We are a university robotics group and want a pneumatic robot that climbs upright walls on suction cups, for our own experiments on walking and control.
It will work indoors on test panels, a few hours a week, with its controller and compressor on the ground.

1. We build two a year. Cost matters moderately: we expect a middle-priced machine, neither a toy nor an industrial product.
2. It must step up, down, left and right without turning, at least 40 mm a step, and climb at 10 mm/s or more on average.
3. The panels are smooth, dry and airtight, and out of flat by up to 1 mm over half a metre. Take friction as 0.5. Free feet must not drag.
4. The feet that hold must always bear at least twice the full weight, and none may let go before the others are known to hold.
5. Mass at most 6.5 kg. It carries no payload except the hanging part of its hose and cable, about 1 kg.
6. At full reach it may measure 600 mm high, 450 mm wide and 250 mm out from the wall, flexible lines not counted.
7. Air comes filtered at about 8 bar through a 10 mm hose, up to 250 l/min. The robot works at 6 bar.
8. Current is 24 V DC, 1 A at most. Our cable has 32 cores and ends in a circular plug, MIL-DTL-26482 shell 18 with 32 contacts.
9. If the current fails or someone presses stop, it must stay on the wall. If the air fails, it must not reach the floor; there is an anchor above the panels.
10. We must be able to open, alter and repair every moving unit ourselves with hand tools, and to work each motion by hand with the current off.

---

**What the wall asks**

At the mass limit the robot and its lines weigh (6.5 + 1) × 9.81 = 74 N. I take that weight 120 mm from the wall. Three cases matter: one group of feet holds while the body moves; the body hangs on slides at full stroke; and one group lands while the other holds.

**1. Two groups of four cups, moved by a cross of slides**

- The side group is two upright bars, each with cups 350 mm apart. The centre group is two short cross bars with cups 120 mm apart, joined by a tie bar. One group holds while the other moves.
- Four slides point right, up, left and down from one spine plate, all in one plane 105 mm from the wall. Two crossed slides stacked on each other would need fewer cylinders, but the second would stand further out and add overhang.
- A lift on each slide's end plate takes its feet off the wall.

**2. A 50 mm step**

Each slide is 90 mm long: 40 mm of ends and piston, plus the stroke. A 100 mm stroke would lengthen both climb slides and their travel, and the centre cups alone would then span 608 mm, over the limit. With the side slides drawn in, side and centre cups still pass with 13 mm between their rims.

**3. One 16 mm cylinder, made in two lengths**

- At 6 bar it pushes 0.6 × 201 = 121 N and pulls 0.6 × 151 = 90 N. In a climb one cylinder pushes while the other pulls: 211 N against 74 N. A 12 mm bore on the same rod would give about 106 N and leave only 32 N for the drag of seals and tubes.
- Bought guided cylinders would save work. I make them because the group wants to open and alter them, and because ports, switch slot and mounting can then suit the cross. Circlips hold both ends.
- Two 8 mm guide rods, 32 mm apart, keep side load off the piston rod. Each runs in two PTFE-lined bushes over 30 mm.
- At full stroke the cup line stands 65 mm beyond a slide's front bush. Landing loads the rods most there: if the lift's whole 121 N reached the wall, 121 × 65 / 2 rods / 49 mm³ = 80 MPa.
- On a centre lift, the moments of the weight (37 N × 91 mm) and the thrust (121 N × 18 mm) can add up to 5,550 N·mm. Over two rods, at the spanner flats of 43 mm³, that is 64 MPa. Notches at flats and thread could triple that to 192 MPa, still under the 250 MPa or so that even the soft core of shaft steel bears in lasting reversed bending.
- All sixteen ports have a 0.4 mm restrictor, and rubber bumpers take the stops. Slide ports also have flow controls.

**4. Landing and holding**

- The lift stroke is 10 mm: 7 mm clears the lips and 3 mm presses them flat. Overhang puts 74 × 120 / 350 / 2 = 13 N on each upper side cup and bends its bar about 0.6 mm. With the play of slide and lift rods, expect 1 to 1.5 mm of lean at the top. Another 1 mm of panel error leaves as little as 0.5 mm of press.
- Each cup is 50 mm across and rated at 106 N. Four at friction 0.5 bear 212 N.
- Each cup has its own ejector and vacuum switch. A shared ejector would use less air, but one leaking cup would weaken its whole group.

**5. Valves that fail to "hold"**

- Each cup group has a 3/2 valve that is open at rest, so a power cut leaves the ejectors running. The five motion valves are 5/3 with a closed middle, so slides and lifts stand on trapped air. Every coil has a manual override.
- After a stop, chambers may be empty and the body could sink fast. The controller therefore fills each slide toward a known stop before any group lets go.
- If the air fails, a 3 mm cord from the top end plate to the anchor catches the robot. It must be kept taut, yet each step up slackens it: a bought self-locking reel for 7.5 kg, not yet in the model, comes with the robot, hangs at the anchor and takes it in.

**6. Thirty-two cores**

Two feed the rail, twelve serve the coils, and eighteen bring back ten reed switches and eight vacuum switches. That uses the cable exactly. A junction board behind the spine has a socket for each lead. Moving leads are tied at foot, lift and slide, so nothing moves at the plugs.

**7. Air lines**

The 10 mm hose enters a regulator on the connector panel. An 8 mm tube leads to tees that feed three valves directly and four through a manifold. Tubes are 6 mm to the slides and to the side bars' tees, and 4 mm to lifts and ejectors.

**Making two a year**

No piece justifies tooling.
- Spine, side, cross and tie bars: 5 mm 6061-T6, laser-cut. The mill finishes the spine's holes and breaks the edges of the long bars.
- Housings: 6061-T6 bar, milled, reamed and hard anodised. End plates, foot plates and manifold: milled 6061-T6.
- Rear caps, piston halves and cup stems: turned 6061-T6. Glands: turned phosphor bronze, since the rod runs in them.
- Rods: hardened shaft steel, turned, ground and hard chromed.
- Connector panel: 2 mm 5052-H32, laser-cut and bent. Bumpers: laser-cut nitrile sheet. Junction board: FR4.
- Bought: cups, ejectors, valves, regulator, connector, switches, bushes, seals, fittings, tube, screws, cord and reel.

**Assembly and service**

1. Press in the bushes; build each piston on its rod; close the cylinder with cap, gland, circlips and vent screws; test for leaks.
2. Push in the guide rods, add restrictors, fittings and switches, then fit the plates. Tighten the piston rod's screw last, with the plate run in, so that the gland centres the rod.
3. Screw each lift to its end plate.
4. Fit the board to the spine, then the four arms on their dowels.
5. Put fittings into valves and manifold on the bench, then screw these down. Add the panel.
6. Add the bars with cups and ejectors, then the tie bar, tubes, leads and cord.

The bars cover the lift rods' screws, so they come off before a lift is opened. Some slide screws lie under valves.

**Check against the brief**

Besides the reel, the model that follows lacks one change asked for below, the lifts' regulator, which holds up its release.

1. Two a year: met by the processes above. Cost: not costed; prices of bought units and made pieces have to be summed before release.
2. Step: met, 50 mm against 40 in all four directions. Speed: to be tested. Strokes take 4 × 10/40 + 2 × 50/80 = 2.3 s of the 5 s that 10 mm/s allows.
3. Free feet: met, 7 mm of lift less 1.5 of lean and 1 of panel error leaves 4.5 mm clear. Landing on uneven panels: to be tested, with as little as 0.5 mm of press in hand.
4. Holding: met while the body moves, 212 / 74 = 2.9. Missed at landing: if the lifts' full 242 N reached the wall, contact would fall to 182 N and the factor to 1.2. Each lift meets its stop as the cleats touch, so less should arrive; this test comes first. A panel 1 mm proud stops the cups sooner, though, so a second regulator must feed both lift valves at 2.5 bar: (424 - 101) × 0.5 / 74 = 2.18. Its place, and a way for its tubes through those in front of the valves, have to be worked out. Whether the lips still press flat, and the pilots still shift these valves, has to be tested. Letting go: met by a switch on every cup, as long as the controller waits for all four.
5. Mass: 5.5 kg, an estimate; to be weighed.
6. Size: met. Height 540 of 600 mm with the hose union, width 396 of 450 mm with both side slides out, depth 210 of 250 mm at the regulator knob.
7. Air: met, 142 of 250 l/min at worst. A 0.7 mm nozzle is rated at 22 l/min but can pass nearly 30 at a full 6 bar. With under 20 for the cylinders and their tubes, 8 × 30 + 20 = 260 would be over the limit. The ejectors therefore have 0.5 mm nozzles, 240 × (0.5 / 0.7)² + 20 = 142 l/min, though they grip more slowly.
8. Current: met, 12 × 1.5 / 24 + 18 × 0.005 = 0.84 A of the 1 A with everything on. The socket mates with the cable's plug.
9. Loss of current: met by the valves' rest positions, though trapped air may leak and let an axis creep, at most the 50 mm to a slide's stop. Loss of air: the cord's catch is to be tested.
10. Repair: met with keys, spanners and circlip pliers, and a mandrel and vice for new bushes; overrides work each motion while the air is on. The closed valves keep air at up to 6 bar behind the circlips, so each end of every slide and lift has a vent screw, whose cone point shuts a 1 mm hole. With the air off and the robot off the wall, a 1.5 mm key opens both before a circlip is touched. A slide's front vent lies under its lift until the slide stands 10 mm out or the lift is taken off. Any of the sixteen vents may leak, so the leak test has to be repeated after one has been opened.

The side bars are the softest pieces: 74 N at one cup would bend a bar about 3 mm. When the centre feet land at 2.5 bar, their thrust can put 101 / 4 = 25 N on each side cup and bend the bars about 1 mm. Where only 0.5 mm of press is in hand they bend less, since the lifts meet their stops first, but they still take part of it. I accept that for their weight, unless the landing test shows that the lips don't seal; then the bars have to be thicker. The spine's M3 pattern must be checked against the valves actually bought.

design.py (build123d, millimetres) builds the pieces and their assembly, and ends with product, the parts list, where each made piece names the folder of its shop programs. Its other words: bodies: what moves as one, the first standing still; joins: how the copies of a body hold; joints: a tree, each at 0 in the pose drawn; flexible: thin and springy; stops: copies that meet at the end of a range; cables: drawn only; order: each copy with the way it comes from, and how far; show: about six seconds of the product at work; stands: false if it is held, hung or bolted down; mounted: what a wall, door or bench holds; yearly: how many are made in a year; spec: the ratings, loads, sizes and flows of such a product; drives: what moves each axis; tools: tool points with their payload. Part 1 of 3:

FILE: design.py
"""Pneumatic wall-climbing robot: four guided air slides in a cross, with two groups of four suction cups that hold the wall in turn."""
import math
from collections import defaultdict

from build123d import *


# The wall is the plane y = 0. Places on the robot are (x, distance from the wall, height over the robot's centre).
CENTRE_HEIGHT = 360

# Threads: (major diameter, pitch)
M2, M3, M4, M5, M6 = (2, 0.4), (3, 0.5), (4, 0.7), (5, 0.8), (6, 1)
G1_8, G1_4 = (9.73, 0.907), (13.16, 1.337)  # ISO 228 pipe threads
M3_CLEAR, M4_CLEAR = 3.4, 4.5
M3_CORE, M4_CORE, M5_CORE, M6_CORE = 2.5, 3.3, 4.2, 5
M4_COUNTERBORE = 7.5
DRILL_POINT = 140
LEAD_IN = 0.5
EDGE_BREAK = 0.3

# Guided cylinder: slides and lifts share everything but housing and rods
BORE = 16  # hard anodised, and greased at assembly
SLIDE_STROKE = 50
LIFT_STROKE = 10
HOUSING_W, HOUSING_T = 45, 28
GUIDE_X = 16
ROD = 8
ROD_PLAY = 0.06  # as ground; 10 microns of hard chrome leave 0.04
ROD_SEAT = 3  # depth of a rod's end in its plate
ROD_THREAD, ROD_DRILL = 9, 12
ROD_FLATS, ROD_FLATS_L = 7, 6.5  # a thin spanner holds the rod beside its plate
ROD_TAIL = 1  # guide rod's end inside the housing, drawn in
BUSH_D, BUSH_L, BUSH_PRESS = 10, 12, 0.04  # wrapped bush ISO 3547, two in one seat for each guide rod
BUSH_SPAN = 30  # over both bushes; the front one goes in until the mandrel's collar meets the housing
GUIDE_WAY = 8.6  # behind the rear bush, which stops on its shoulder
MOUTH_D, CLIP_GROOVE_D, CLIP_GROOVE_W, CLIP_LAND, CLIP_T = 19, 20, 1.1, 1.5, 1  # DIN 472 19 x 1
SEAT_D = 18  # seat of cap and gland, a step under the mouth, so that their O-rings pass the circlip's groove untouched
RAMP_ANGLE, RAMP_LEDGE = 30, 0.05  # the cones that ease the O-rings into seat and bore, and how far inside the wall before them they begin
CAP_FLANGE, GLAND_FLANGE = 4.4, 6.4
NOSE_D, NOSE_L = 13, 4.5  # the air passes round the nose
CAP_PLAY, GLAND_PLAY, FLANGE_BREAK = 0.15, 0.06, 0.2  # in their seats
PORT_ROOM_D, PORT_ROOM_L = 17, 5  # the piston's rings go in clear of the port's edge
END_RING_D, END_RING_CORD, END_GROOVE_D, END_RING_W = 15.5, 1.5, 15.7, 2
NUT_ROOM_D, NUT_ROOM_DEPTH = 9, 5.5
ROD_SEAL_D, ROD_SEAL_H, ROD_SEAL_W = 12, 3, 3.15
WIPER_ROOM_D, WIPER_L = 10, 1.3  # the rod seal's outer lip
BUMPER_T, BUMPER_GAP = 1, 2  # the gap lets the air onto the whole piston where it rests
PISTON_D, PISTON_DISC, PISTON_SPIGOT_D, PISTON_HOLE = 15.7, 5, 7.9, 4.1
PISTON_RING_D, PISTON_RING_CORD, PISTON_GROOVE_D, PISTON_RING_W = 12.5, 1.8, 12.8, 2.65  # one ring seals the piston, squeezed 11 %
BAND_T, BAND_W, BAND_GAP = 1.55, 2.5, 1  # a guide band in the other groove keeps the piston off the bore
MAGNET_D, MAGNET_HOLE, MAGNET_T = 15, 8, 2.8
PISTON_L = 13
STUD_L, STUD_THREAD = 17.5, 7  # piston's end of the rod
PORT_Y, PORT_INSET, PORT_THREAD = -9, 2.6, 10.5
# A jet in every port of slides and lifts meters the air in as well as out: under 150 mm/s at work, and about 200 at the stop if the other chamber was empty
RESTRICTOR_AT, RESTRICTOR_L, RESTRICTOR_BORE = 5, 4, 0.4
# A vent screw at each chamber, sunk in the face with the T-slot; its cone point of 90 degrees shuts a small bore
VENT_X, VENT_BORE, VENT_AT, VENT_L, VENT_THREAD, VENT_TAP, VENT_DEPTH = 3, 1, 0.2, 5, 3, 3.5, 6.5
SLIDE_PORT_SIDE, LIFT_PORT_SIDE = 1, -1
SLOT_X, SLOT_NECK, SLOT_W, SLOT_LIP, SLOT_DEPTH = 9, 4, 6, 2, 4.4  # T-slot for reed switches, on the side away from the ports
SLIDE_SCREW_Z, SLIDE_DOWEL_Z, LIFT_SCREW_Z = (23, 74), 34, (8, 33)  # rear and front pair
FRONT_SCREW_X, FRONT_THREAD, FRONT_DRILL = 10, 8.5, 9.6  # the front pair is blind, between bore and bushes
HOUSING_TIE_X, HOUSING_TIE_Z = 10, 31  # a blind M4 beside the T-slot, for the tie of the moving leads
DOWEL_D, DOWEL_L, DOWEL_PRESS = 4, 10, 3.97  # and its hole in the spine plate
DOWEL_SLIP, DOWEL_SLOT_L, DOWEL_SLOT_DEPTH = 4.02, 5, 6  # a housing sits on one dowel by a hole, on the other by a slot
CLIP_DEPTH = CLIP_LAND + CLIP_GROOVE_W
CAP_SEAT, GLAND_SEAT = CLIP_DEPTH + CAP_FLANGE, CLIP_DEPTH + GLAND_FLANGE
PISTON_HOME = CAP_SEAT + NOSE_L + BUMPER_T
DEAD_LENGTH = PISTON_HOME + PISTON_L + BUMPER_T + NOSE_L + GLAND_SEAT
SLIDE_L, LIFT_L = DEAD_LENGTH + SLIDE_STROKE, DEAD_LENGTH + LIFT_STROKE
SLIDE_GAP, LIFT_GAP = 10, 1  # housing to plate, drawn in

# The four arms: angle seen from the front, the housing's rear end from the centre, stroke as drawn
SIDE_ROOT, CLIMB_ROOT = 18, 74
ARMS = {"right": (0, SIDE_ROOT, SLIDE_STROKE / 2), "top": (90, CLIMB_ROOT, 0), "left": (180, SIDE_ROOT, SLIDE_STROKE / 2), "bottom": (270, CLIMB_ROOT, SLIDE_STROKE)}

# End plate
END_W, END_T, END_FRONT, END_BACK = 42, 12, 12, -56
END_STEP, END_STEP_Y, END_WEB = 1, -HOUSING_T / 2 - 1, 4.8  # the lift seats against the step
ROD_FLOAT = 8.4  # the piston rod's seat lets it find its own line
TEE_SPOT, TEE_LUG, TEE_FLAT, TEE_LUG_T = (10, -29), 9, 6.5, 4  # top and bottom tee lie in front of their screw, the side tees behind it
CORD_HOLE, CORD_AT = 3.4, (8, 8)
CORD_D, KNOT_L = 3, 8
CORD_KNOT, CORD_END = (0, 113, 222), (3, 113, 265)

# Foot plate and bars
FOOT_W, FOOT_IN, FOOT_OUT, FOOT_T, FOOT_R = 56, -16, 36, 8, 2
FOOT_COUNTERBORE, FOOT_COUNTERBORE_DEPTH = 8.5, 2.4  # flat seats with room round the heads, so that no screw pulls its rod aside
FOOT_TIES = [(0, 20), (-22, 20)]  # M4 for the ties of the vacuum switches' leads
BAR_W, BAR_T, BAR_END, BAR_R = 40, 5, 12, 1
CUP_LINE = 18  # from the lift's axis out to the cups
BAR_SCREW_X, BAR_SCREW_Y = 20, 10
TIE_SCREW_X, TIE_SCREW_Y, TIE_GAP = 9, -10, 0.5
SIDE_CUP_PITCH, CROSS_CUP_PITCH = 350, 120
STEM_HOLE = 10
LIFT_SPAN = 2 * (CLIMB_ROOT + SLIDE_L + SLIDE_GAP + END_STEP - HOUSING_T / 2) + SLIDE_STROKE

# Feet
CUP_D, CUP_H, CUP_DISC, CUP_HEX = 50, 16, 38, 17  # height as it holds, on its cleats
CUP_LIP = 3  # the free lip stands this far proud of the cleats
# The feet are drawn as they land: the lips just touch the wall, and each lift has CUP_LIP of its stroke left to press them flat
LIFT_CLEAR = LIFT_STROKE - CUP_LIP
STEM_HEX, STEM_H, STEM_STUD, STEM_BORE = 14, 7, 7, 4
STEM_RELIEF_D, STEM_RELIEF_W, STEM_CHAMFER = 8.4, 2, 0.7
EJECTOR_L, EJECTOR_W, EJECTOR_H, EJECTOR_AXIS = 54, 17, 24, 18
EJECTOR_BOSS_D, EJECTOR_BOSS_H = 21, 10
SILENCER_D, SILENCER_L, SILENCER_STUD = 8, 12, 4
GAUGE_AXIS, GAUGE_D, GAUGE_PLUG_L = 9, 4, 20  # the spare vacuum port, and how far its plug stands out
GROMMET_D, GROMMET_L, GROMMET_AXIS = 4, 8, 5  # where the lead of the ejector's vacuum switch leaves
EJECTOR_TURN = {"right": (110, 252), "left": (90, 280), "top": (270, 270), "bottom": (88, 88)}  # the silencers' bearings, seen from the front

SLIDE_DEPTH = CUP_H + BAR_T + FOOT_T + LIFT_GAP + LIFT_STROKE + LIFT_L - END_STEP_Y

# Spine plate: its right and left edges from the top down, as (height where the step ends, x)
SPINE_T, SPINE_END, SPINE_R = 5, 168, 3
SPINE_RIGHT = [(92, 36), (66, 23), (23, 86), (-23, 99), (-42, 86), (-70, 44), (-SPINE_END, 32)]
SPINE_LEFT = [(23, -23), (-23, -99), (-70, -44), (-SPINE_END, -32)]
SPINE_COUNTERBORE, SPINE_COUNTERBORE_DEPTH = 8, 2.4
LOOM_HEIGHT = -46
SPINE_WINDOWS = [(0, -17, 24, 16), (0, LOOM_HEIGHT, 40, 12), (0, 104, 18, 30)]  # x, height, width, length; the first passes the leads, the second the loom's plug
EDGING_T, EDGING_LIP = 1, 2  # round the leads' window
SPINE_BACK = SLIDE_DEPTH + HOUSING_T / 2
SPINE_FRONT = SPINE_BACK + SPINE_T

# Valves and switches: (x, height, turn)
VALVE_SEAT, VALVE_PORT_Z, PORT_DEPTH = 15.5, 8, 5
BOX_L, BOX_W, BOX_BLOCK_W, BOX_OUTLET_BLOCK, BOX_SUPPLY_BLOCK = 38, 36, 30, 15, 9
BOX_COIL_L, BOX_COIL_W, BOX_COIL_H = 33, 21, 11  # the head on the body, with two 10 mm pilots side by side
BOX_OUTLETS, BOX_SCREWS, BOX_OVERRIDES = [(-27, 8), (-27, -8)], [(-9, 14.5), (9, -14.5)], [(0, 6.5), (0, -6.5)]
BOX_VALVES = {"right": (69, 0, 0), "left": (-69, 0, 180)}
SLIM_L, SLIM_W, SLIM_COIL_L, SLIM_COIL_H = 36, 18, 25, 19
SLIM_OUTLETS, SLIM_SCREWS = [(8, 0), (26, 0)], [(17, 6), (17, -6)]  # a spanner swings clear of the coil, and the screws go in between the fittings
SLIM_VALVES = {"climb": (27, 96, 90), "centre lift": (30, 55, 0), "side lift": (30, 34, 0), "side vacuum": (30, -32, 0)}
POPPET_W, POPPET_L, POPPET_CAP, POPPET_CAP_H = 30, 36, 22, 8
POPPET_INLET, POPPET_OUTLET, POPPET_SCREWS = -11, 4, [(-11, 14), (11, -14)]
POPPET_VENT, POPPET_OVERRIDE = 2, (11, 14)  # the vent is in the underside
POPPET_VALVE = (1, 142, 0)
REED_L, REED_SCREW_Z = 20, 7
LIFT_REED_AT = -2  # a switch closes within 4.5 of the magnet, so a lift's only in the last 2.5 of its way up

# Manifold
MANIFOLD_W, MANIFOLD_L, MANIFOLD_T, MANIFOLD_HEIGHT = 22, 78, 15, 33
MANIFOLD_PORTS, MANIFOLD_INLET = [-21 + 16 * k for k in range(4)], -29
MANIFOLD_SCREWS = [(-6, -13), (6, 19)]
GALLERY_Z, PLUG_THREAD, INLET_THREAD, OUTLET_THREAD = 7, 7, 5.5, 5.3

# Connector panel, socket and regulator
PANEL_W, PANEL_TOP, PANEL_BOTTOM, PANEL_LEG, PANEL_T, PANEL_R = 70, -71, -168, 30, 2, 2
PANEL_SPACER = 22  # leaves 13 behind the socket for its cores to turn
PANEL_FRONT = SPINE_FRONT + PANEL_SPACER + PANEL_T
SOCKET_HEIGHT, SOCKET_FLANGE, SOCKET_T, SOCKET_PITCH, SOCKET_HOLE = -100, 33.3, 1.6, 27, 3.2  # MIL-DTL-26482 shell 18
SOCKET_D, SOCKET_FRONT, SOCKET_REAR_D, SOCKET_REAR = 28.6, 11, 27, 11  # its barrel of 18/16 inch, and its rear with the solder cups
SOCKET_CUTOUT = 29.2  # passes either end of the socket
PLUG_D, PLUG_L = 35, 42  # the coupling ring of shell 18
REGULATOR_HEIGHT, REGULATOR_W, REGULATOR_H, REGULATOR_PORT_Z = -143, 40, 30, 18
KNOB_D, KNOB_END = 31, 62
REGULATOR_SCREWS = [(-8, -12), (8, 12)]
SOCKET_SCREWS = [(i * SOCKET_PITCH / 2, SOCKET_HEIGHT + j * SOCKET_PITCH / 2) for i in (-1, 1) for j in (-1, 1)]
PANEL_SCREWS = [(-25, -161), (25, -161)]
TIE_HEIGHT, TIE_W, TIE_T = -121, 2.5, 1  # the cable tie round panel and bottom slide
LOOM_BUNDLES, LOOM_D = (-7.5, -2.5, 2.5, 7.5), 3  # the tether's 32 cores go on in four bundles of eight
UNION_D, UNION_L = 20, 44
HOSE_BEND, HOSE_TAIL = 45, 20  # the supply hose runs out on the floor
TETHER_D = 6
TETHER_END = (45, 275, TETHER_D / 2 - CENTRE_HEIGHT)  # and the tether beside it

# Junction board, on the wall's side of the spine plate
BOARD_W, BOARD_L, BOARD_T, BOARD_R, BOARD_HEIGHT, BOARD_SPACER = 88, 42, 1.6, 2, -48, 6
BOARD_SCREWS, BOARD_HOLE = [(i * 39.5, j * 16.5) for i in (-1, 1) for j in (-1, 1)], 3.2
LOOM_SOCKET = (0, LOOM_HEIGHT - BOARD_HEIGHT)  # JST PHD on the underside, plugged through the spine plate
COILS = {"right": 2, "side vacuum": 1, "side lift": 2, "centre lift": 2, "climb": 2, "centre vacuum": 1, "left": 2}
# Each switch has an input of its own at the controller, and all their sockets are wired alike: 24 V on pin 1, the input on pin 2
REED_INPUTS = ["right reed out", "right reed in", "right lift reed", "left lift reed", "bottom reed out", "bottom reed in", "top lift reed", "bottom lift reed", "left reed in", "left reed out"]
VACUUM_INPUTS = [f"{arm} vacuum {k}" for arm in ("right", "left") for k in (1, 2)] + [f"{arm} vacuum {k}" for k in (1, 2) for arm in ("top", "bottom")]
VALVE_SOCKETS = {valve: (-31.5 + 7.5 * k, 16.5) for k, valve in enumerate(COILS)}  # JST ZH; the row ends short of the left slide's flow control
SENSOR_SOCKETS = {switch: (first + 8 * k, y) for inputs, first, y in ((REED_INPUTS, -36, -8), (VACUUM_INPUTS, -28, -16.5)) for k, switch in enumerate(inputs)}  # JST PH
SOCKET_RISE = 8

# The moving leads of each arm, and the ties with a screw eye that hold them
LEAD_D = 2
EYE_TIE_W, EYE_TIE_T, EYE_HOLE, EYE_T = 3.6, 1.2, 4.4, 1.8
EYE_HEAD_L, EYE_HEAD_W, EYE_HEAD_H = 6.4, 6, 4.6
BUNDLES = {"Single lead tie": LEAD_D, "Pair tie": 2 * LEAD_D, "Bundle tie": 4.4}  # what each is drawn tight round
LOOP_REACH, LOOP_SPREAD = 52, 20  # how far the leads' slack loop stands out beside a slide that is drawn in, and how much less at full stroke

# Push-in fittings by tube: body diameter, reach from the corner to the collar's face
FITTING = {4: (10, 18), 6: (12.5, 20), 8: (16, 24), 10: (19, 27)}
COLLAR_H, COLLAR_SLEEVE, STRAIGHT_H = 2.5, 4, 16
STRAIGHT_KEY = 2.5  # straight fittings are round, and are tightened by a hexagon key through the collar
ELBOW_AXIS, FLOW_AXIS, METAL_AXIS = 12, 15, 14
TUBE_DEPTH, Y_PITCH, Y_H = 13, 10.4, 24
SEAL_CORD, SEAL_SQUEEZE = {M5: 1, G1_4: 1.5}, 0.2  # the O-ring under each fitting's shoulder
TUBE_WALL = {6: 1, 10: 1.25}
LINKS = {"Short link tube": (6, 2), "Middle link tube": (6, 13), "Long link tube": (6, 24), "Riser tube": (6, 45), "Inlet hose": (10, 62)}  # tubes that carry a tee or the union: diameter, free length; drawn straight and stiff, though they bend
BENT_LINK_R, BENT_LINK_ANGLE, BENT_LINK_WAY = 25, 40, (-10, 0, 17)  # the tube that carries the side ejectors' tee
TEES = {"Tee": ((6, 6), [(6, 1)]), "Inlet tee": ((6, 8), [(6, 1)]), "Side bar tee": ((4, 4), [(6, 1)]), "Top cross": ((4, 4), [(4, 1), (4, -1)]), "Bottom tee": ((4, 4), [(4, -1)])}  # tubes of the run's ends, and of each branch with its side
CHAIN_WAY = (-7, 0, 20)  # the supply's tees stand in one line

UP, DOWN = (Align.CENTER, Align.CENTER, Align.MIN), (Align.CENTER, Align.CENTER, Align.MAX)
GUIDES = (-GUIDE_X, GUIDE_X)
TO_X, TO_Y = (0, 90, 0), (-90, 0, 0)  # turns that point +z along +x and +y


def point_length(d):
    return d / 2 / math.tan(math.radians(DRILL_POINT / 2))


def turned(*outline):
    """A body of revolution about z from its (radius, z) outline."""
    with BuildPart() as body:
        with BuildSketch(Plane.XZ) as section:
            with BuildLine():
                Polyline(*outline, close=True)
            make_face()
        revolve(section.sketch, axis=Axis.Z)
    return body.part


def tapped_hole(thread, length, core, depth):
    """What drill and tap take out below z = 0."""
    return turned((0, 0), (thread[0] / 2, 0), (thread[0] / 2, -length), (core / 2, -length), (core / 2, -depth), (0, -depth - point_length(core)))


def lead_in(d, size=LEAD_IN):
    """The chamfer of a hole's mouth below z = 0."""
    return turned((0, 0), (d / 2 + size, 0), (d / 2, -size), (0, -size))


# ---- Made pieces ----

def spine_outline():
    right, left, top = [], [], SPINE_END
    for low, x in SPINE_RIGHT:
        right += [(x, top), (x, low)]
        top = low
    top = SPINE_END
    for low, x in SPINE_LEFT:
        left += [(x, top), (x, low)]
        top = low
    return left + right[::-1]


def on_spine(place, spots):
    """Spots of a unit that stands at (x, height, turn), in the spine plate's coordinates."""
    c, s = math.cos(math.radians(place[2])), math.sin(math.radians(place[2]))
    return [(round(place[0] + u * c - v * s, 3), round(place[1] + u * s + v * c, 3)) for u, v in spots]


def housing_screws(along):
    """The rear and the front pair of a housing's screws, as (x, z)."""
    return [(i * x, z) for x, z in zip((GUIDE_X, FRONT_SCREW_X), along) for i in (-1, 1)]


def slide_holes(spots):
    return [spot for angle, root, _ in ARMS.values() for spot in on_spine((0, 0, angle), [(root + z, x) for x, z in spots])]


SPINE_SCREWS, SPINE_DOWELS = slide_holes(housing_screws(SLIDE_SCREW_Z)), slide_holes([(x, SLIDE_DOWEL_Z) for x in GUIDES])
SPINE_TAPS = [
    *(spot for place in BOX_VALVES.values() for spot in on_spine(place, BOX_SCREWS)),
    *(spot for place in SLIM_VALVES.values() for spot in on_spine(place, SLIM_SCREWS)),
    *on_spine(POPPET_VALVE, POPPET_SCREWS), *on_spine((0, MANIFOLD_HEIGHT, 0), MANIFOLD_SCREWS),
    *((-x, BOARD_HEIGHT + y) for x, y in BOARD_SCREWS), *SOCKET_SCREWS, *PANEL_SCREWS]


def spine_blank():
    with BuildSketch() as blank:
        Polygon(*spine_outline(), align=None)
        fillet(blank.vertices(), SPINE_R)
        for x, height, width, length in SPINE_WINDOWS:
            with Locations((x, height)):
                RectangleRounded(width, length, SPINE_R, mode=Mode.SUBTRACT)
    return blank.sketch


def make_spine_plate():
    with BuildPart() as plate:
        extrude(spine_blank(), amount=SPINE_T)
        chamfer(plate.faces().filter_by(Plane.XY).edges(), EDGE_BREAK)
        with Locations(Plane.XY.offset(SPINE_T)):
            with Locations(*SPINE_SCREWS):
                CounterBoreHole(M4_CLEAR / 2, SPINE_COUNTERBORE / 2, SPINE_COUNTERBORE_DEPTH)
            with Locations(*SPINE_DOWELS):
                CounterSinkHole(DOWEL_PRESS / 2, DOWEL_D / 2 + EDGE_BREAK, counter_sink_angle=90)
            with Locations(*SPINE_TAPS):
                Hole(M3[0] / 2)
    return plate.part


def port_heights(length):
    return CAP_SEAT + PORT_INSET, length - GLAND_SEAT - PORT_INSET


def port_seats(length, side):
    return [Location((side * HOUSING_W / 2, PORT_Y, z), (0, side * 90, 0)) for z in port_heights(length)]


def bush_depth(gap):
    """The bushes lie deep enough that their rod's flats never enter them."""
    return BUSH_SPAN + max(0, ROD_FLATS_L - ROD_SEAT - gap)


def ramp(wide, narrow, depth):
    """The (radius, z) ends of the cone that leads an O-ring from a wide bore into a narrow one."""
    start = wide / 2 - RAMP_LEDGE
    return (start, -depth), (narrow / 2, -depth - (start - narrow / 2) / math.tan(math.radians(RAMP_ANGLE)))


def end_room(depth):
    """Mouth, circlip groove, seat of that depth and the room round the port, below z = 0."""
    into_bore = ramp(PORT_ROOM_D, BORE, depth + PORT_ROOM_L)
    return turned((0, 0), (MOUTH_D / 2 + LEAD_IN, 0), (MOUTH_D / 2, -LEAD_IN), (MOUTH_D / 2, -CLIP_LAND), (CLIP_GROOVE_D / 2, -CLIP_LAND), (CLIP_GROOVE_D / 2, -CLIP_DEPTH),
                  *ramp(MOUTH_D, SEAT_D, CLIP_DEPTH), (SEAT_D / 2, -depth), (PORT_ROOM_D / 2, -depth), (PORT_ROOM_D / 2, -depth - PORT_ROOM_L), *into_bore, (0, into_bore[1][1]))


def tie_seat(side):
    return Location((side * HOUSING_TIE_X, -HOUSING_T / 2, HOUSING_TIE_Z), (90, 0, 0))


def vent_seats(length, side):
    return [Location((-side * VENT_X, -HOUSING_T / 2, z), (90, 0, 0)) for z in port_heights(length)]


def vent_hole():
    """Tapped for the vent screw, whose point seats on the edge of the bore into the chamber."""
    edge = VENT_AT + VENT_L - VENT_BORE / 2
    core = edge - point_length(M3_CORE) + point_length(VENT_BORE)
    return turned((0, 0), (M3[0] / 2, 0), (M3[0] / 2, -VENT_TAP), (M3_CORE / 2, -VENT_TAP), (M3_CORE / 2, -core), (VENT_BORE / 2, -edge), (VENT_BORE / 2, -VENT_DEPTH), (0, -VENT_DEPTH))


def housing_section(side):
    """The bar with its T-slot, which lies away from the ports."""
    with BuildSketch() as bar:
        Rectangle(HOUSING_W, HOUSING_T)
        with Locations((-side * SLOT_X, -HOUSING_T / 2)):
            Rectangle(SLOT_NECK, SLOT_DEPTH, align=(Align.CENTER, Align.MIN), mode=Mode.SUBTRACT)
        with Locations((-side * SLOT_X, SLOT_LIP - HOUSING_T / 2)):
            Rectangle(SLOT_W, SLOT_DEPTH - SLOT_LIP, align=(Align.CENTER, Align.MIN), mode=Mode.SUBTRACT)
    return bar.sketch


def housing(length, gap, screws, side):
    """The rod comes out at +z, the mounting face is +y, and the ports are on that side of x."""
    seats = [end_room(depth) for depth in (CAP_SEAT, GLAND_SEAT)]
    port, mouth = tapped_hole(M5, PORT_THREAD, M5_CORE, HOUSING_W / 2), lead_in(BUSH_D, EDGE_BREAK)
    blind, mounts = tapped_hole(M4, FRONT_THREAD, M4_CORE, FRONT_DRILL), [Location((x, HOUSING_T / 2, z), TO_Y) for x, z in housing_screws(screws)]
    bar, vent = housing_section(side), vent_hole()
    with BuildPart() as body:
        extrude(bar, amount=length)
        faces = body.faces()
        chamfer([edge for axis in (Axis.X, Axis.Y) for k in (0, -1) for edge in faces.group_by(axis)[k].edges()], EDGE_BREAK)
        Hole(BORE / 2)
        with Locations(*[(x, 0, length) for x in GUIDES]):
            CounterBoreHole(GUIDE_WAY / 2, BUSH_D / 2, bush_depth(gap))
            add(mouth, mode=Mode.SUBTRACT)
        with Locations(Rot(180, 0, 0)):
            add(seats[0], mode=Mode.SUBTRACT)
        with Locations((0, 0, length)):
            add(seats[1], mode=Mode.SUBTRACT)
        with Locations(*port_seats(length, side)):
            add(port, mode=Mode.SUBTRACT)
        with Locations(*mounts[:2]):
            Hole(M4[0] / 2, HOUSING_T / 2)
        with Locations(*mounts[2:], tie_seat(side)):
            add(blind, mode=Mode.SUBTRACT)
        with Locations(*vent_seats(length, side)):
            add(vent, mode=Mode.SUBTRACT)
    return body.part


def make_slide_housing():
    plain = housing(SLIDE_L, SLIDE_GAP, SLIDE_SCREW_Z, SLIDE_PORT_SIDE)
    with BuildPart() as body:
        add(plain)
        with Locations(Location((-GUIDE_X, HOUSING_T / 2, SLIDE_DOWEL_Z), TO_Y)):
            CounterSinkHole(DOWEL_SLIP / 2, DOWEL_SLIP / 2 + EDGE_BREAK, HOUSING_T / 2, 90)
        with BuildSketch(Plane.XZ.offset(-HOUSING_T / 2)):
            with Locations((GUIDE_X, SLIDE_DOWEL_Z)):
                SlotOverall(DOWEL_SLOT_L, DOWEL_SLIP)
        extrude(amount=DOWEL_SLOT_DEPTH, mode=Mode.SUBTRACT)
    return body.part


def make_lift_housing():
    return housing(LIFT_L, LIFT_GAP, LIFT_SCREW_Z, LIFT_PORT_SIDE)


def cylinder_end(flange, play):
    """A flange with its O-ring groove, and a nose that points into the cylinder (+z)."""
    with BuildPart() as end:
        Cylinder((SEAT_D - play) / 2, flange, align=UP)
        chamfer(end.edges().filter_by(GeomType.CIRCLE).sort_by(Axis.Z)[-1], FLANGE_BREAK)
        Cylinder(NOSE_D / 2, flange + NOSE_L, align=UP)
        with BuildSketch(Plane.XY.offset((flange - END_RING_W) / 2)):
            Circle(SEAT_D / 2)
            Circle(END_GROOVE_D / 2, mode=Mode.SUBTRACT)
        extrude(amount=END_RING_W, mode=Mode.SUBTRACT)
    return end.part


def make_rear_cap():
    blank = cylinder_end(CAP_FLANGE, CAP_PLAY)
    with BuildPart() as cap:
        add(blank)
        with Locations((0, 0, CAP_FLANGE + NOSE_L)):
            Hole(NUT_ROOM_D / 2, NUT_ROOM_DEPTH)
    return cap.part


def make_gland():
    blank, mouth = cylinder_end(GLAND_FLANGE, GLAND_PLAY), lead_in(ROD, EDGE_BREAK)
    with BuildPart() as gland:
        add(blank)
        Hole(ROD / 2)
        with Locations((0, 0, GLAND_FLANGE + NOSE_L)):
            add(mouth, mode=Mode.SUBTRACT)
        with Locations((0, 0, GLAND_FLANGE / 2)):
            Cylinder(ROD_SEAL_D / 2, ROD_SEAL_W, mode=Mode.SUBTRACT)
        Cylinder(WIPER_ROOM_D / 2, GLAND_FLANGE / 2, align=UP, mode=Mode.SUBTRACT)
    return gland.part


def make_bumper():
    with BuildPart() as bumper:
        Cylinder(NOSE_D / 2, BUMPER_T, align=UP)
        Hole(NUT_ROOM_D / 2)
        Box(BUMPER_GAP, NOSE_D, BUMPER_T, align=(Align.CENTER, Align.MIN, Align.MIN), mode=Mode.SUBTRACT)
    return bumper.part


def make_piston_half():
    with BuildPart() as half:
        Cylinder(PISTON_D / 2, PISTON_DISC, align=UP)
        Cylinder(PISTON_SPIGOT_D / 2, PISTON_L / 2, align=UP)
        chamfer([half.edges().filter_by(GeomType.CIRCLE).sort_by(Axis.Z)[k] for k in (0, -1)], EDGE_BREAK)
        with BuildSketch(Plane.XY.offset((PISTON_DISC - PISTON_RING_W) / 2)):
            Circle(BORE / 2)
            Circle(PISTON_GROOVE_D / 2, mode=Mode.SUBTRACT)
        extrude(amount=PISTON_RING_W, mode=Mode.SUBTRACT)
        with Locations(Rot(180, 0, 0)):
            CounterSinkHole(PISTON_HOLE / 2, PISTON_HOLE / 2 + EDGE_BREAK, counter_sink_angle=90)
    return half.part


def guide_rod_length(length, gap):
    return length + gap + ROD_SEAT - ROD_TAIL


def piston_rod_length(length, gap):
    return length + gap + ROD_SEAT - PISTON_HOME - PISTON_L


def rod(length, stud=0):
    """Tapped M4 and with two spanner flats at its outer end (+z); a piston rod has a stud below z = 0."""
    hole = tapped_hole(M4, ROD_THREAD, M4_CORE, ROD_DRILL)
    with BuildPart() as shaft:
        Cylinder((ROD - ROD_PLAY) / 2, length, align=UP)
        if stud:
            Cylinder(M4[0] / 2, stud, align=DOWN)
        chamfer([shaft.edges().filter_by(GeomType.CIRCLE).sort_by(Axis.Z)[k] for k in (0, -1)], LEAD_IN)
        with Locations((0, 0, length)):
            add(hole, mode=Mode.SUBTRACT)
            with GridLocations(ROD_FLATS + ROD, 0, 2, 1):
                Box(ROD, ROD, ROD_FLATS_L, align=DOWN, mode=Mode.SUBTRACT)
    return shaft.part


def make_slide_guide_rod():
    return rod(guide_rod_length(SLIDE_L, SLIDE_GAP))


def make_lift_guide_rod():
    return rod(guide_rod_length(LIFT_L, LIFT_GAP))


def make_slide_piston_rod():
    return rod(piston_rod_length(SLIDE_L, SLIDE_GAP), STUD_L)


def make_lift_piston_rod():
    return rod(piston_rod_length(LIFT_L, LIFT_GAP), STUD_L)


ROD_SPOTS = [(-GUIDE_X, 0), (0, 0), (GUIDE_X, 0)]
LIFT_SPOTS = [(x, END_STEP_Y - z) for x, z in housing_screws(LIFT_SCREW_Z)]
BAR_SPOTS = [(i * BAR_SCREW_X, j * BAR_SCREW_Y) for i in (-1, 1) for j in (-1, 1)]
TIE_SPOTS = [(i * TIE_SCREW_X, TIE_SCREW_Y) for i in (-1, 1)]


def rod_seats():
    """What the three rods' ends need in a plate that lies above z = 0."""
    with BuildPart() as seats:
        with Locations(*[(x, 0) for x in GUIDES]):
            Cylinder(ROD / 2, ROD_SEAT, align=UP)
            Cone(ROD / 2 + EDGE_BREAK, ROD / 2, EDGE_BREAK, align=UP)
        Cylinder(ROD_FLOAT / 2, ROD_SEAT, align=UP)
    return seats.part


def make_end_plate():
    seats = rod_seats()
    with BuildPart() as plate:
        with Locations((0, (END_FRONT + END_BACK) / 2)):
            Box(END_W, END_FRONT - END_BACK, END_T, align=UP)
        chamfer(plate.edges().filter_by(Axis.Z), LEAD_IN)
        with Locations((0, (END_STEP_Y + END_BACK) / 2)):
            Box(END_W, END_STEP_Y - END_BACK, END_STEP, align=UP, mode=Mode.SUBTRACT)
        add(seats, mode=Mode.SUBTRACT)
        with Locations(Plane.XY.offset(END_T)):
            with Locations(*ROD_SPOTS):
                CounterBoreHole(M4_CLEAR / 2, M4_COUNTERBORE / 2, END_T - ROD_SEAT - END_WEB)
            with Locations(*LIFT_SPOTS):
                CounterBoreHole(M4_CLEAR / 2, M4_COUNTERBORE / 2, END_T - END_STEP - END_WEB)
            with Locations(TEE_SPOT):
                Hole(M3[0] / 2)
        with Locations(Location((*CORD_AT, END_T)), Location((*CORD_AT, 0), (180, 0, 0))):
            CounterSinkHole(CORD_HOLE / 2, CORD_HOLE / 2 + LEAD_IN, counter_sink_angle=90)
    return plate.part


def make_foot_plate():
    seats = rod_seats()
    with BuildPart() as plate:
        with BuildSketch():
            with Locations((0, (FOOT_IN + FOOT_OUT) / 2)):
                RectangleRounded(FOOT_W, FOOT_OUT - FOOT_IN, FOOT_R)
        extrude(amount=FOOT_T)
        add(seats, mode=Mode.SUBTRACT)
        with Locations(Plane.XY.offset(FOOT_T)):
            with Locations(*ROD_SPOTS):
                CounterBoreHole(M4_CLEAR / 2, FOOT_COUNTERBORE / 2, FOOT_COUNTERBORE_DEPTH)
            with Locations(*[(x, CUP_LINE + y) for x, y in BAR_SPOTS], *TIE_SPOTS, *FOOT_TIES):
                Hole(M4[0] / 2)
    return plate.part


def cup_bar(pitch):
    with BuildPart() as bar:
        with BuildSketch():
            RectangleRounded(pitch + 2 * BAR_END, BAR_W, BAR_R)
        extrude(amount=BAR_T)
        chamfer(bar.faces().filter_by(Plane.XY).edges(), EDGE_BREAK)
        with GridLocations(pitch, 0, 2, 1):
            Hole(STEM_HOLE / 2)
        with Locations(*BAR_SPOTS):
            Hole(M4_CLEAR / 2)
    return bar.part


def make_side_bar():
    return cup_bar(SIDE_CUP_PITCH)


def make_cross_bar():
    return cup_bar(CROSS_CUP_PITCH)


def make_tie_bar():
    with BuildPart() as bar:
        with BuildSketch():
            RectangleRounded(LIFT_SPAN + 2 * (CUP_LINE - BAR_W / 2 - TIE_GAP), BAR_W, BAR_R)
        extrude(amount=BAR_T)
        chamfer(bar.faces().filter_by(Plane.XY).edges(), EDGE_BREAK)
        with GridLocations(LIFT_SPAN + 2 * TIE_SCREW_Y, 2 * TIE_SCREW_X, 2, 2):
            Hole(M4_CLEAR / 2)
    return bar.part


def make_cup_stem():
    """G1/8 through the bar into the cup (-z), and G1/8 into the ejector (+z)."""
    with BuildPart() as stem:
        with Locations((0, 0, -BAR_T - STEM_STUD)):
            Cylinder(G1_8[0] / 2, BAR_T + STEM_H + 2 * STEM_STUD, align=UP)
        chamfer(stem.edges().filter_by(GeomType.CIRCLE), STEM_CHAMFER)
        with BuildSketch(Plane.XY.offset(-STEM_RELIEF_W)):
            Circle(G1_8[0])
            Circle(STEM_RELIEF_D / 2, mode=Mode.SUBTRACT)
        extrude(amount=STEM_H + 2 * STEM_RELIEF_W, mode=Mode.SUBTRACT)
        with BuildSketch():
            RegularPolygon(STEM_HEX / 2, 6, major_radius=False)
        extrude(amount=STEM_H)
        Hole(STEM_BORE / 2)
    return stem.part


GALLERY_ENDS = [Location((0, j * MANIFOLD_L / 2, GALLERY_Z), (-j * 90, 0, 0)) for j in (1, -1)]
MANIFOLD_SIDE_PORT = Location((-MANIFOLD_W / 2, MANIFOLD_INLET, GALLERY_Z), (0, -90, 0))


def make_manifold():
    gallery, inlet = tapped_hole(M6, PLUG_THREAD, M6_CORE, MANIFOLD_L / 2 + 1), tapped_hole(M5, INLET_THREAD, M5_CORE, MANIFOLD_W / 2)
    outlet = tapped_hole(M5, OUTLET_THREAD, M5_CORE, MANIFOLD_T - GALLERY_Z)
    with BuildPart() as block:
        Box(MANIFOLD_W, MANIFOLD_L, MANIFOLD_T, align=UP)
        with Locations(*GALLERY_ENDS):
            add(gallery, mode=Mode.SUBTRACT)
        with Locations(MANIFOLD_SIDE_PORT):
            add(inlet, mode=Mode.SUBTRACT)
        with Locations(Plane.XY.offset(MANIFOLD_T)):
            with Locations(*[(0, y) for y in MANIFOLD_PORTS]):
                add(outlet, mode=Mode.SUBTRACT)
            with Locations(*MANIFOLD_SCREWS):
                Hole(M3_CLEAR / 2)
    return block.part


PANEL_HOLES = [(SOCKET_CUTOUT, [(0, SOCKET_HEIGHT)]), (M3_CLEAR, SOCKET_SCREWS + PANEL_SCREWS), (M4_CLEAR, on_spine((0, REGULATOR_HEIGHT, 0), REGULATOR_SCREWS))]


def make_connector_panel():
    """A channel; its face is z = 0, and y is the height over the robot's centre."""
    with BuildPart() as panel:
        with BuildSketch(Plane.XZ.offset(-PANEL_TOP)) as channel:
            Rectangle(PANEL_W, PANEL_LEG, align=(Align.CENTER, Align.MAX))
            fillet(channel.vertices().group_by(Axis.Y)[-1], PANEL_R + PANEL_T)
            with Locations((0, -PANEL_T - PANEL_LEG)):
                RectangleRounded(PANEL_W - 2 * PANEL_T, 2 * PANEL_LEG, PANEL_R, mode=Mode.SUBTRACT)
        extrude(amount=PANEL_TOP - PANEL_BOTTOM)
        for d, spots in PANEL_HOLES:
            with Locations(*spots):
                Hole(d / 2)
    return panel.part


def make_junction_board():
    with BuildPart() as board:
        with BuildSketch():
            RectangleRounded(BOARD_W, BOARD_L, BOARD_R)
        extrude(amount=BOARD_T)
        with Locations(*BOARD_SCREWS):
            Hole(BOARD_HOLE / 2)
    return board.part


# ---- Bought pieces ----

SCREW_HEADS = {("ISO4762", 3): (5.5, 3, 2.5), ("ISO4762", 4): (7, 4, 3), ("ISO7380", 3): (5.7, 1.65, 2), ("ISO7380", 4): (7.6, 2.2, 2.5)}  # across, high, key


def make_screw(standard, d, length):
    across, high, key = SCREW_HEADS[standard, d]
    head = {"ISO4762": [(across / 2, 0), (across / 2, 0.9 * high), (0.45 * across, high), (0, high)],
            "ISO7380": [(across / 2, 0), (across / 2, 0.2 * high), (0.4 * across, 0.7 * high), (0.25 * across, high), (0, high)]}[standard]
    blank = turned((0, -length), (0.38 * d, -length), (d / 2, 0.12 * d - length), (d / 2, 0), *head)
    with BuildPart() as screw:
        add(blank)
        with BuildSketch(Plane.XY.offset(head[-1][1])):
            RegularPolygon(key / 2, 6, major_radius=False)
        extrude(amount=-0.55 * high, mode=Mode.SUBTRACT)
    return screw.part


def make_set_screw(d, length):
    with BuildPart() as screw:
        Cylinder(d / 2, length, align=DOWN)
        chamfer(screw.edges().sort_by(Axis.Z)[0], 0.12 * d)
        with BuildSketch():
            RegularPolygon(d / 4, 6, major_radius=False)
        extrude(amount=-0.4 * d, mode=Mode.SUBTRACT)
    return screw.part


def make_restrictor():
    blank = make_set_screw(M5[0], RESTRICTOR_L)
    with BuildPart() as jet:
        add(blank)
        Hole(RESTRICTOR_BORE / 2)
    return jet.part


def make_vent_screw():
    r, neck = M3[0] / 2, 1.1
    blank = turned((0, 0), (r, 0), (r, -VENT_THREAD), (neck, -VENT_THREAD - 0.2), (neck, neck - VENT_L), (0, -VENT_L))
    with BuildPart() as screw:
        add(blank)
        with BuildSketch():
            RegularPolygon(r / 2, 6, major_radius=False)
        extrude(amount=-1.2, mode=Mode.SUBTRACT)
    return screw.part


def make_piston_nut():
    with BuildPart() as nut:
        with BuildSketch():
            RegularPolygon(3.5, 6, major_radius=False)
        extrude(amount=3.2)
        Hole(M4[0] / 2)
    return nut.part


def make_dowel():
    with BuildPart() as pin:
        Cylinder(DOWEL_D / 2, DOWEL_L, align=UP)
        chamfer(pin.edges().filter_by(GeomType.CIRCLE), 0.4)
    return pin.part


def make_sleeve(outside, inside, length):
    with BuildPart() as sleeve:
        Cylinder(outside / 2, length, align=UP)
        Hole(inside / 2)
    return sleeve.part


def make_guide_bush():
    return turned((ROD / 2, 0), (BUSH_D / 2 - 0.2, 0), ((BUSH_D + BUSH_PRESS) / 2, 0.6), ((BUSH_D + BUSH_PRESS) / 2, BUSH_L - 0.6), (BUSH_D / 2 - 0.2, BUSH_L), (ROD / 2, BUSH_L))


def make_o_ring(bore, cord):
    with BuildPart() as ring:
        Torus((bore + cord) / 2, cord / 2)
    return ring.part


def make_guide_band():
    ring = make_sleeve(PISTON_GROOVE_D + 2 * BAND_T, PISTON_GROOVE_D, BAND_W)
    with BuildPart() as band:
        add(ring)
        Box(BAND_GAP, BORE, BAND_W, align=(Align.CENTER, Align.MIN, Align.MIN), mode=Mode.SUBTRACT)
    return band.part


def make_rod_seal():
    """A U-cup, open to the pressure at +z, with a wiper toward -z; its lips stand a little into rod and groove."""
    inner, outer, lip = ROD / 2, ROD_SEAL_D / 2, 0.15
    wiper = (inner + 0.2, 0), (inner - lip / 2, -WIPER_L), (inner + 0.3, -WIPER_L), (WIPER_ROOM_D / 2 - 0.1, 0)
    return turned(*wiper, (outer - 0.1, 0), (outer + lip, 0.8 * ROD_SEAL_H), (outer - 0.5, ROD_SEAL_H), ((inner + outer) / 2, ROD_SEAL_H / 2), (inner + 0.5, ROD_SEAL_H), (inner - lip, 0.8 * ROD_SEAL_H))


def make_circlip():
    outer, gap = CLIP_GROOVE_D / 2, 4.5
    with BuildPart() as ring:
        with BuildSketch():
            Circle(outer)
            with Locations((0, -0.4)):
                Circle(outer - 1.8, mode=Mode.SUBTRACT)
            with Locations((-gap + 0.6, 2.9 - outer), (gap - 0.6, 2.9 - outer)):
                Circle(1.7)
                Circle(0.8, mode=Mode.SUBTRACT)
            Rectangle(gap, 2 * outer, align=(Align.CENTER, Align.MAX), mode=Mode.SUBTRACT)
        extrude(amount=CLIP_T)
    return ring.part


def make_reed_switch():
    """Lies in the T-slot, flush with the face at y = 0; its own screw wedges it there."""
    with BuildPart() as switch:
        with Locations((0, 0.2)):
            Box(SLOT_NECK - 0.2, SLOT_DEPTH - 0.2, REED_L, align=(Align.CENTER, Align.MIN, Align.CENTER))
        with Locations((0, SLOT_LIP)):
            Box(SLOT_W - 0.2, SLOT_DEPTH - SLOT_LIP, REED_L, align=(Align.CENTER, Align.MIN, Align.CENTER))
        with Locations(Location((0, 0, REED_SCREW_Z), TO_Y)):
            Hole(M2[0] / 2)
    return switch.part


def make_cup_fitting():
    """Seats on the bar at z = 0; the cup hangs to -z."""
    disc = turned((0, -4), (CUP_HEX / 2 + 2, -4), (CUP_DISC / 2, -7), (CUP_DISC / 2, -9), (0, -9))
    with BuildPart() as fitting:
        add(disc)
        with BuildSketch():
            RegularPolygon(CUP_HEX / 2, 6, major_radius=False)
        extrude(amount=-4)
        CounterBoreHole(STEM_BORE / 2, G1_8[0] / 2, STEM_STUD + 1)
    return fitting.part


def make_cup():
    """Free, with its lip proud of the cleats."""
    rim, disc, lip, roof = CUP_D / 2, CUP_DISC / 2, -CUP_H - CUP_LIP, -12.5
    skirt = turned((STEM_BORE / 2, -9), (disc, -9), (disc, -7), (disc + 1.5, -7.6), (rim - 3, -12), (rim, lip + 1), (rim, lip), (rim - 1, lip), (disc, roof), (STEM_BORE / 2, roof))
    with BuildPart() as cup:
        add(skirt)
        with Locations((0, 0, roof)), PolarLocations(10.5, 6):
            Box(9, 3, CUP_H + roof, align=DOWN)  # cleats that take the shear
    return cup.part


def make_ejector_body():
    """Seats on the stem at z = 0; air goes in at -x, through the nozzle, and out at +x. Its vacuum switch lies inside, under the inlet."""
    half = EJECTOR_L / 2
    way = turned((0, -half), (2.1, -half), (2.1, 13 - half), (0.25, -6), (0.25, -2), (1.5, -2), (1.5, 2), (0.6, 2), (0.6, 8), (2, half), (0, half))
    with BuildPart() as body:
        Box(EJECTOR_L, EJECTOR_W, EJECTOR_H, align=UP)
        chamfer(body.edges().filter_by(Axis.X), 2)
        with Locations(*[(0, j * EJECTOR_W / 2, EJECTOR_H / 2 + 1) for j in (-1, 1)]):
            Box(EJECTOR_L, 1.6, 1.2, mode=Mode.SUBTRACT)  # the seam between nozzle block and base
        Cylinder(EJECTOR_BOSS_D / 2, EJECTOR_BOSS_H, align=UP)
        with Locations(Location((-half, 0, GROMMET_AXIS), TO_X)):
            Cylinder(GROMMET_D / 2, GROMMET_L, align=DOWN)
        with Locations(Location((0, 0, EJECTOR_AXIS), TO_X)):
            add(way, mode=Mode.SUBTRACT)
        Cylinder(G1_8[0] / 2, STEM_STUD + 1, align=UP, mode=Mode.SUBTRACT)
        Cylinder(1.25, EJECTOR_AXIS, align=UP, mode=Mode.SUBTRACT)
        with Locations(Location((half, 0, EJECTOR_AXIS), TO_X)):
            Hole(M5[0] / 2, PORT_DEPTH)
        with Locations(Location((half, 0, GAUGE_AXIS), TO_X)):
            CounterBoreHole(0.6, GAUGE_D / 2, TUBE_DEPTH, half)
        with Locations((-12, 0, EJECTOR_H), (12, 0, EJECTOR_H)):
            Hole(1.6, 1.5)
    return body.part


def make_ejector_silencer():
    with BuildPart() as silencer:
        with Locations(Location((EJECTOR_L / 2, 0, EJECTOR_AXIS), TO_X)):
            Cylinder(SILENCER_D / 2, SILENCER_L, align=UP)
            Cylinder(M5[0] / 2, SILENCER_STUD, align=DOWN)
            Cylinder(1.5, 2 * SILENCER_L, mode=Mode.SUBTRACT)
    return silencer.part


def make_ejector_plug():
    """A solid stem that shuts the spare vacuum port, with a head to pull it by."""
    r, end = GAUGE_D / 2, GAUGE_PLUG_L
    stem = turned((0, -TUBE_DEPTH), (r, -TUBE_DEPTH), (r, 4), (r - 0.5, 5), (r - 0.5, end - 3), (r, end - 2.5), (r, end), (0, end))
    with BuildPart() as plug:
        with Locations(Location((EJECTOR_L / 2, 0, GAUGE_AXIS), TO_X)):
            add(stem)
    return plug.part


def collar_sleeve(tube):
    """The barbed sleeve by which a release collar stays in its fitting."""
    end = -COLLAR_H - COLLAR_SLEEVE
    return (tube / 2 + 1, end + 1.5), (tube / 2 + 1.6, end + 1.5), (tube / 2 + 1.6, end), (tube / 2 + 0.1, end)


def socket_room(tube):
    """Room for the collar's sleeve and the tube, below the collar's face at z = 0."""
    return turned((0, 0), (tube / 2 + 1, 0), *collar_sleeve(tube), (tube / 2, -COLLAR_H - COLLAR_SLEEVE - 1), (tube / 2, -TUBE_DEPTH), (0, -TUBE_DEPTH))


def make_collar(tube):
    rim = FITTING[tube][0] / 2 - 0.2
    return turned((tube / 2 + 0.1, 0), (rim - 0.5, 0), (rim, -0.5), (rim, -COLLAR_H), (tube / 2 + 1, -COLLAR_H), *collar_sleeve(tube))


def seal_room(thread):
    cord = SEAL_CORD[thread]
    return make_sleeve(thread[0] + 2.4 * cord, thread[0], cord * (1 - SEAL_SQUEEZE))


def make_port_seal(thread):
    cord = SEAL_CORD[thread]
    with BuildPart() as ring:
        with Locations((0, 0, cord * (1 - SEAL_SQUEEZE) / 2)):
            Torus(thread[0] / 2 + 0.6 * cord, cord / 2)
    return ring.part


def make_straight_fitting(tube):
    across, room, groove = FITTING[tube][0] - 0.5, socket_room(tube), seal_room(M5)
    with BuildPart() as body:
        Cylinder(across / 2 - 0.2, STRAIGHT_H - COLLAR_H, align=UP)
        Cylinder(M5[0] / 2, 4, align=DOWN)
        add(groove, mode=Mode.SUBTRACT)
        with BuildSketch():
            RegularPolygon(STRAIGHT_KEY / 2, 6, major_radius=False)
        extrude(amount=STRAIGHT_H, both=True, mode=Mode.SUBTRACT)
        with Locations((0, 0, STRAIGHT_H)):
            add(room, mode=Mode.SUBTRACT)
    return body.part


def make_elbow_stud(hexagon=4):
    groove = seal_room(M5)
    with BuildPart() as stud:
        with BuildSketch():
            RegularPolygon(4, 6, major_radius=False)
        extrude(amount=hexagon)
        Cylinder(M5[0] / 2, 4, align=DOWN)
        add(groove, mode=Mode.SUBTRACT)
        Hole(1.25)
    return stud.part


def make_elbow_body(tube, axis=ELBOW_AXIS, foot=4, thread=None):
    """The tube goes in from +x. An all-metal elbow has its thread and hexagon on the body."""
    (across, reach), room = FITTING[tube], socket_room(tube)
    orifice, groove = (tube / 2 - 1, seal_room(thread)) if thread else (1.25, None)
    post = turned((0, foot), (across / 2, foot), (across / 2, axis + across / 2 - 1.5), (across / 2 - 1.5, axis + across / 2), (0, axis + across / 2))
    with BuildPart() as body:
        add(post)
        with Locations(Location((0, 0, axis), TO_X)):
            Cylinder(across / 2 - 0.3, reach - COLLAR_H, align=UP)
            Cylinder(orifice - 0.05, reach, align=UP, mode=Mode.SUBTRACT)
        if thread:
            with BuildSketch():
                RegularPolygon(9.5, 6, major_radius=False)
            extrude(amount=foot)
            Cylinder(thread[0] / 2, 8, align=DOWN)
            add(groove, mode=Mode.SUBTRACT)
        with Locations((0, 0, axis + orifice)):
            Cylinder(orifice, 2 * axis, align=DOWN, mode=Mode.SUBTRACT)
        with Locations(Location((reach, 0, axis), TO_X)):
            add(room, mode=Mode.SUBTRACT)
    return body.part


def make_flow_control_body():
    elbow = make_elbow_body(6, FLOW_AXIS, 8)
    with BuildPart() as body:
        add(elbow)
        with Locations((0, 0, FLOW_AXIS + FITTING[6][0] / 2)):
            Cylinder(2.5, 2, align=UP)  # the needle, set by a screwdriver
            with Locations((0, 0, 2)):
                Box(0.8, 6, 1, align=DOWN, mode=Mode.SUBTRACT)
    return body.part


def tee_mouths(run, branches):
    """The run lies along x; branches: (tube, 1 or -1 along y)."""
    return [(tube, Location((i * FITTING[tube][1], 0, 0), (0, i * 90, 0))) for tube, i in zip(run, (1, -1))] + [(tube, Location((0, j * FITTING[tube][1], 0), (-j * 90, 0, 0))) for tube, j in branches]

def make_tee(run, branches, lug=0):
    """A tee with a lug, whose hole is that far along y, lies on z = -TEE_FLAT."""
    small, ends = run[0], tee_mouths(run, branches)
    across = FITTING[small][0]
    rooms = [socket_room(tube) for tube, _ in ends]
    with BuildPart() as body:
        Cylinder(across / 2, 2 * (FITTING[small][1] - COLLAR_H), rotation=TO_X)
        for tube, at in ends[2 if run[1] == small else 1:]:
            stem, reach = FITTING[tube]
            with Locations(at * Pos(0, 0, -COLLAR_H)):
                Cylinder(min(across, stem) / 2 - 0.4, reach - COLLAR_H, align=DOWN)
                Cylinder(stem / 2, reach - COLLAR_H - across / 2 - 1, align=DOWN)
        if lug:
            with Locations((TEE_SPOT[0] / 2, lug / 2, -TEE_FLAT)):
                Box(TEE_SPOT[0] + 8, abs(lug) + 8, TEE_LUG_T, align=UP)
            with Locations((TEE_SPOT[0], lug)):
                Hole(M3_CLEAR / 2)
        Cylinder(small / 2 - 0.7, 2 * FITTING[small][1], rotation=TO_X, mode=Mode.SUBTRACT)
        for (tube, at), room in zip(ends, rooms):
            with Locations(at):
                Cylinder(small / 2 - 0.8, FITTING[tube][1], align=DOWN, mode=Mode.SUBTRACT)
                add(room, mode=Mode.SUBTRACT)
    return body.part


def make_y_fitting():
    room, across, groove = socket_room(4), FITTING[4][0], seal_room(M5)
    with BuildPart() as body:
        with BuildSketch():
            RegularPolygon(4, 6, major_radius=False)
        extrude(amount=5)
        Cylinder(M5[0] / 2, 4, align=DOWN)
        add(groove, mode=Mode.SUBTRACT)
        with BuildSketch(Plane.XY.offset(5)):
            SlotCenterToCenter(Y_PITCH, across - 2, rotation=90)
        extrude(amount=Y_H - COLLAR_H - 7)
        with Locations(*[(0, j * Y_PITCH / 2, Y_H - COLLAR_H) for j in (-1, 1)]):
            Cylinder(across / 2, 12, align=DOWN)
        with Locations(*[(0, j * Y_PITCH / 2, Y_H) for j in (-1, 1)]):
            add(room, mode=Mode.SUBTRACT)
        with Locations((0, 0, Y_H - TUBE_DEPTH)):
            Box(2.5, Y_PITCH + 2, 3, align=DOWN, mode=Mode.SUBTRACT)
            Cylinder(1.2, Y_H, align=DOWN, mode=Mode.SUBTRACT)
    return body.part


def make_link(piece):
    tube, free = LINKS[piece]
    return make_sleeve(tube, tube - 2 * TUBE_WALL[tube], free + 2 * TUBE_DEPTH)


BENT_LINK_END = Pos(BENT_LINK_R, 0, 0) * Rot(0, BENT_LINK_ANGLE, 0) * Pos(-BENT_LINK_R, 0, 0)


def make_bent_link():
    """Leaves its fitting's collar at z = 0, and bends toward +x."""
    with BuildPart() as tube:
        with BuildLine() as path:
            Line((0, 0, -TUBE_DEPTH), (0, 0, 0))
            TangentArc((0, 0, 0), BENT_LINK_END.position, tangent=(0, 0, 1))
            Line(BENT_LINK_END.position, (BENT_LINK_END * Pos(0, 0, TUBE_DEPTH)).position)
        with BuildSketch(Plane.XY.offset(-TUBE_DEPTH)):
            Circle(3)
            Circle(3 - TUBE_WALL[6], mode=Mode.SUBTRACT)
        sweep(path=path.line)
    return tube.part


def make_supply_hose():
    """Hangs from the union's lower collar, at z = 0."""
    drop = mouths["union in"][1].Z - 5
    with BuildPart() as hose:
        with BuildLine(Plane.YZ) as path:
            Line((0, TUBE_DEPTH), (0, HOSE_BEND - drop))
            RadiusArc((0, HOSE_BEND - drop), (-HOSE_BEND, -drop), HOSE_BEND)
            Line((-HOSE_BEND, -drop), (-HOSE_BEND - HOSE_TAIL, -drop))
        with BuildSketch(Plane.XY.offset(TUBE_DEPTH)):
            Circle(5)
            Circle(5 - TUBE_WALL[10], mode=Mode.SUBTRACT)
        sweep(path=path.line)
    return hose.part


def make_edging():
    """A U-section laid round the leads' window; the spine plate's back is z = 0."""
    _, _, width, length = SPINE_WINDOWS[0]
    with BuildPart() as edging:
        with BuildSketch(Plane.XY.offset(-EDGING_T)):
            RectangleRounded(width + 2 * EDGING_LIP, length + 2 * EDGING_LIP, SPINE_R + EDGING_LIP)
            RectangleRounded(width - 2 * EDGING_T, length - 2 * EDGING_T, SPINE_R - EDGING_T, mode=Mode.SUBTRACT)
        extrude(amount=SPINE_T + 2 * EDGING_T)
        with BuildSketch():
            Rectangle(2 * width, 2 * length)
            RectangleRounded(width, length, SPINE_R, mode=Mode.SUBTRACT)
        extrude(amount=SPINE_T, mode=Mode.SUBTRACT)
    return edging.part


def make_cable_tie():
    """Drawn tight round the panel and the bottom slide's housing; the panel's face is y = 0."""
    back = SLIDE_DEPTH - HOUSING_T / 2 - PANEL_FRONT
    side = [(PANEL_W / 2, 0), (PANEL_W / 2, -PANEL_LEG), (HOUSING_W / 2, back)]
    with BuildSketch() as inside:
        Polygon(*[(-x, y) for x, y in side], *side[::-1], align=None)
        fillet(inside.vertices().group_by(Axis.Y)[-1], PANEL_R + PANEL_T)
    with BuildPart() as tie:
        with BuildSketch():
            add(inside.sketch)
            offset(amount=TIE_T)
            with Locations((-PANEL_W / 2, -PANEL_LEG / 2)):
                Rectangle(4, 5, align=(Align.MAX, Align.CENTER))
            add(inside.sketch, mode=Mode.SUBTRACT)
        extrude(amount=TIE_W / 2, both=True)
    return tie.part


def bundle_place(piece):
    """Where the leads lie in an eye tie: from its screw along x, and over its seat."""
    return Vector(EYE_HOLE + EYE_HEAD_H + BUNDLES[piece] / 2, 0, (EYE_HEAD_L + EYE_TIE_T + BUNDLES[piece]) / 2)


def make_eye_tie(piece):
    """Its eye seats on z = 0 round the screw; the strap is drawn tight round leads that run along y."""
    centre, r = bundle_place(piece), BUNDLES[piece] / 2
    with BuildPart() as tie:
        with BuildSketch():
            Circle(EYE_HOLE)
            Rectangle(EYE_HOLE, EYE_HEAD_W, align=(Align.MIN, Align.CENTER))
            Circle(EYE_HOLE / 2, mode=Mode.SUBTRACT)
        extrude(amount=EYE_T)
        with Locations((EYE_HOLE, 0)):
            Box(EYE_HEAD_H, EYE_HEAD_W, EYE_HEAD_L, align=(Align.MIN, Align.CENTER, Align.MIN))
        with BuildSketch(Plane.XZ):
            with Locations((centre.X, centre.Z)):
                Circle(r + EYE_TIE_T)
                Rectangle(r + EYE_TIE_T, r + EYE_TIE_T, align=(Align.MAX, Align.MAX))
        extrude(amount=EYE_TIE_W / 2, both=True)
        with Locations(Location(centre, TO_Y)):
            Cylinder(r, 2 * EYE_HEAD_W, mode=Mode.SUBTRACT)
    return tie.part


def make_cord_knot():
    """Three turns of the cord round itself."""
    with BuildPart() as knot:
        with Locations(*[(0, 0, k * (KNOT_L - CORD_D) / 2) for k in (-1, 0, 1)]):
            Torus(CORD_D, CORD_D / 2)
    return knot.part


def make_hose_union():
    end, room = UNION_L / 2 - COLLAR_H, socket_room(10)
    barrel = turned((4, end), (UNION_D / 2, end), (UNION_D / 2, 5), (UNION_D / 2 - 1.5, 3), (UNION_D / 2 - 1.5, -3), (UNION_D / 2, -5), (UNION_D / 2, -end), (4, -end))
    with BuildPart() as body:
        add(barrel)
        with Locations(Pos(0, 0, UNION_L / 2), Location((0, 0, -UNION_L / 2), (180, 0, 0))):
            add(room, mode=Mode.SUBTRACT)
    return body.part


# Each port is a frame on its face, with z pointing out
BOX_PORTS = [Location((x, y, VALVE_SEAT)) for x, y in BOX_OUTLETS]
BOX_SUPPLY = Location((BOX_L / 2 + BOX_SUPPLY_BLOCK, 0, VALVE_PORT_Z), TO_X)
BOX_EXHAUSTS = [Location(((BOX_L + BOX_SUPPLY_BLOCK) / 2, j * BOX_BLOCK_W / 2, VALVE_PORT_Z), (-j * 90, 0, 0)) for j in (1, -1)]
SLIM_PORTS = [Location((0, 0, VALVE_PORT_Z), (0, -90, 0)), *(Location((x, y, VALVE_SEAT)) for x, y in SLIM_OUTLETS)]  # P, A, B
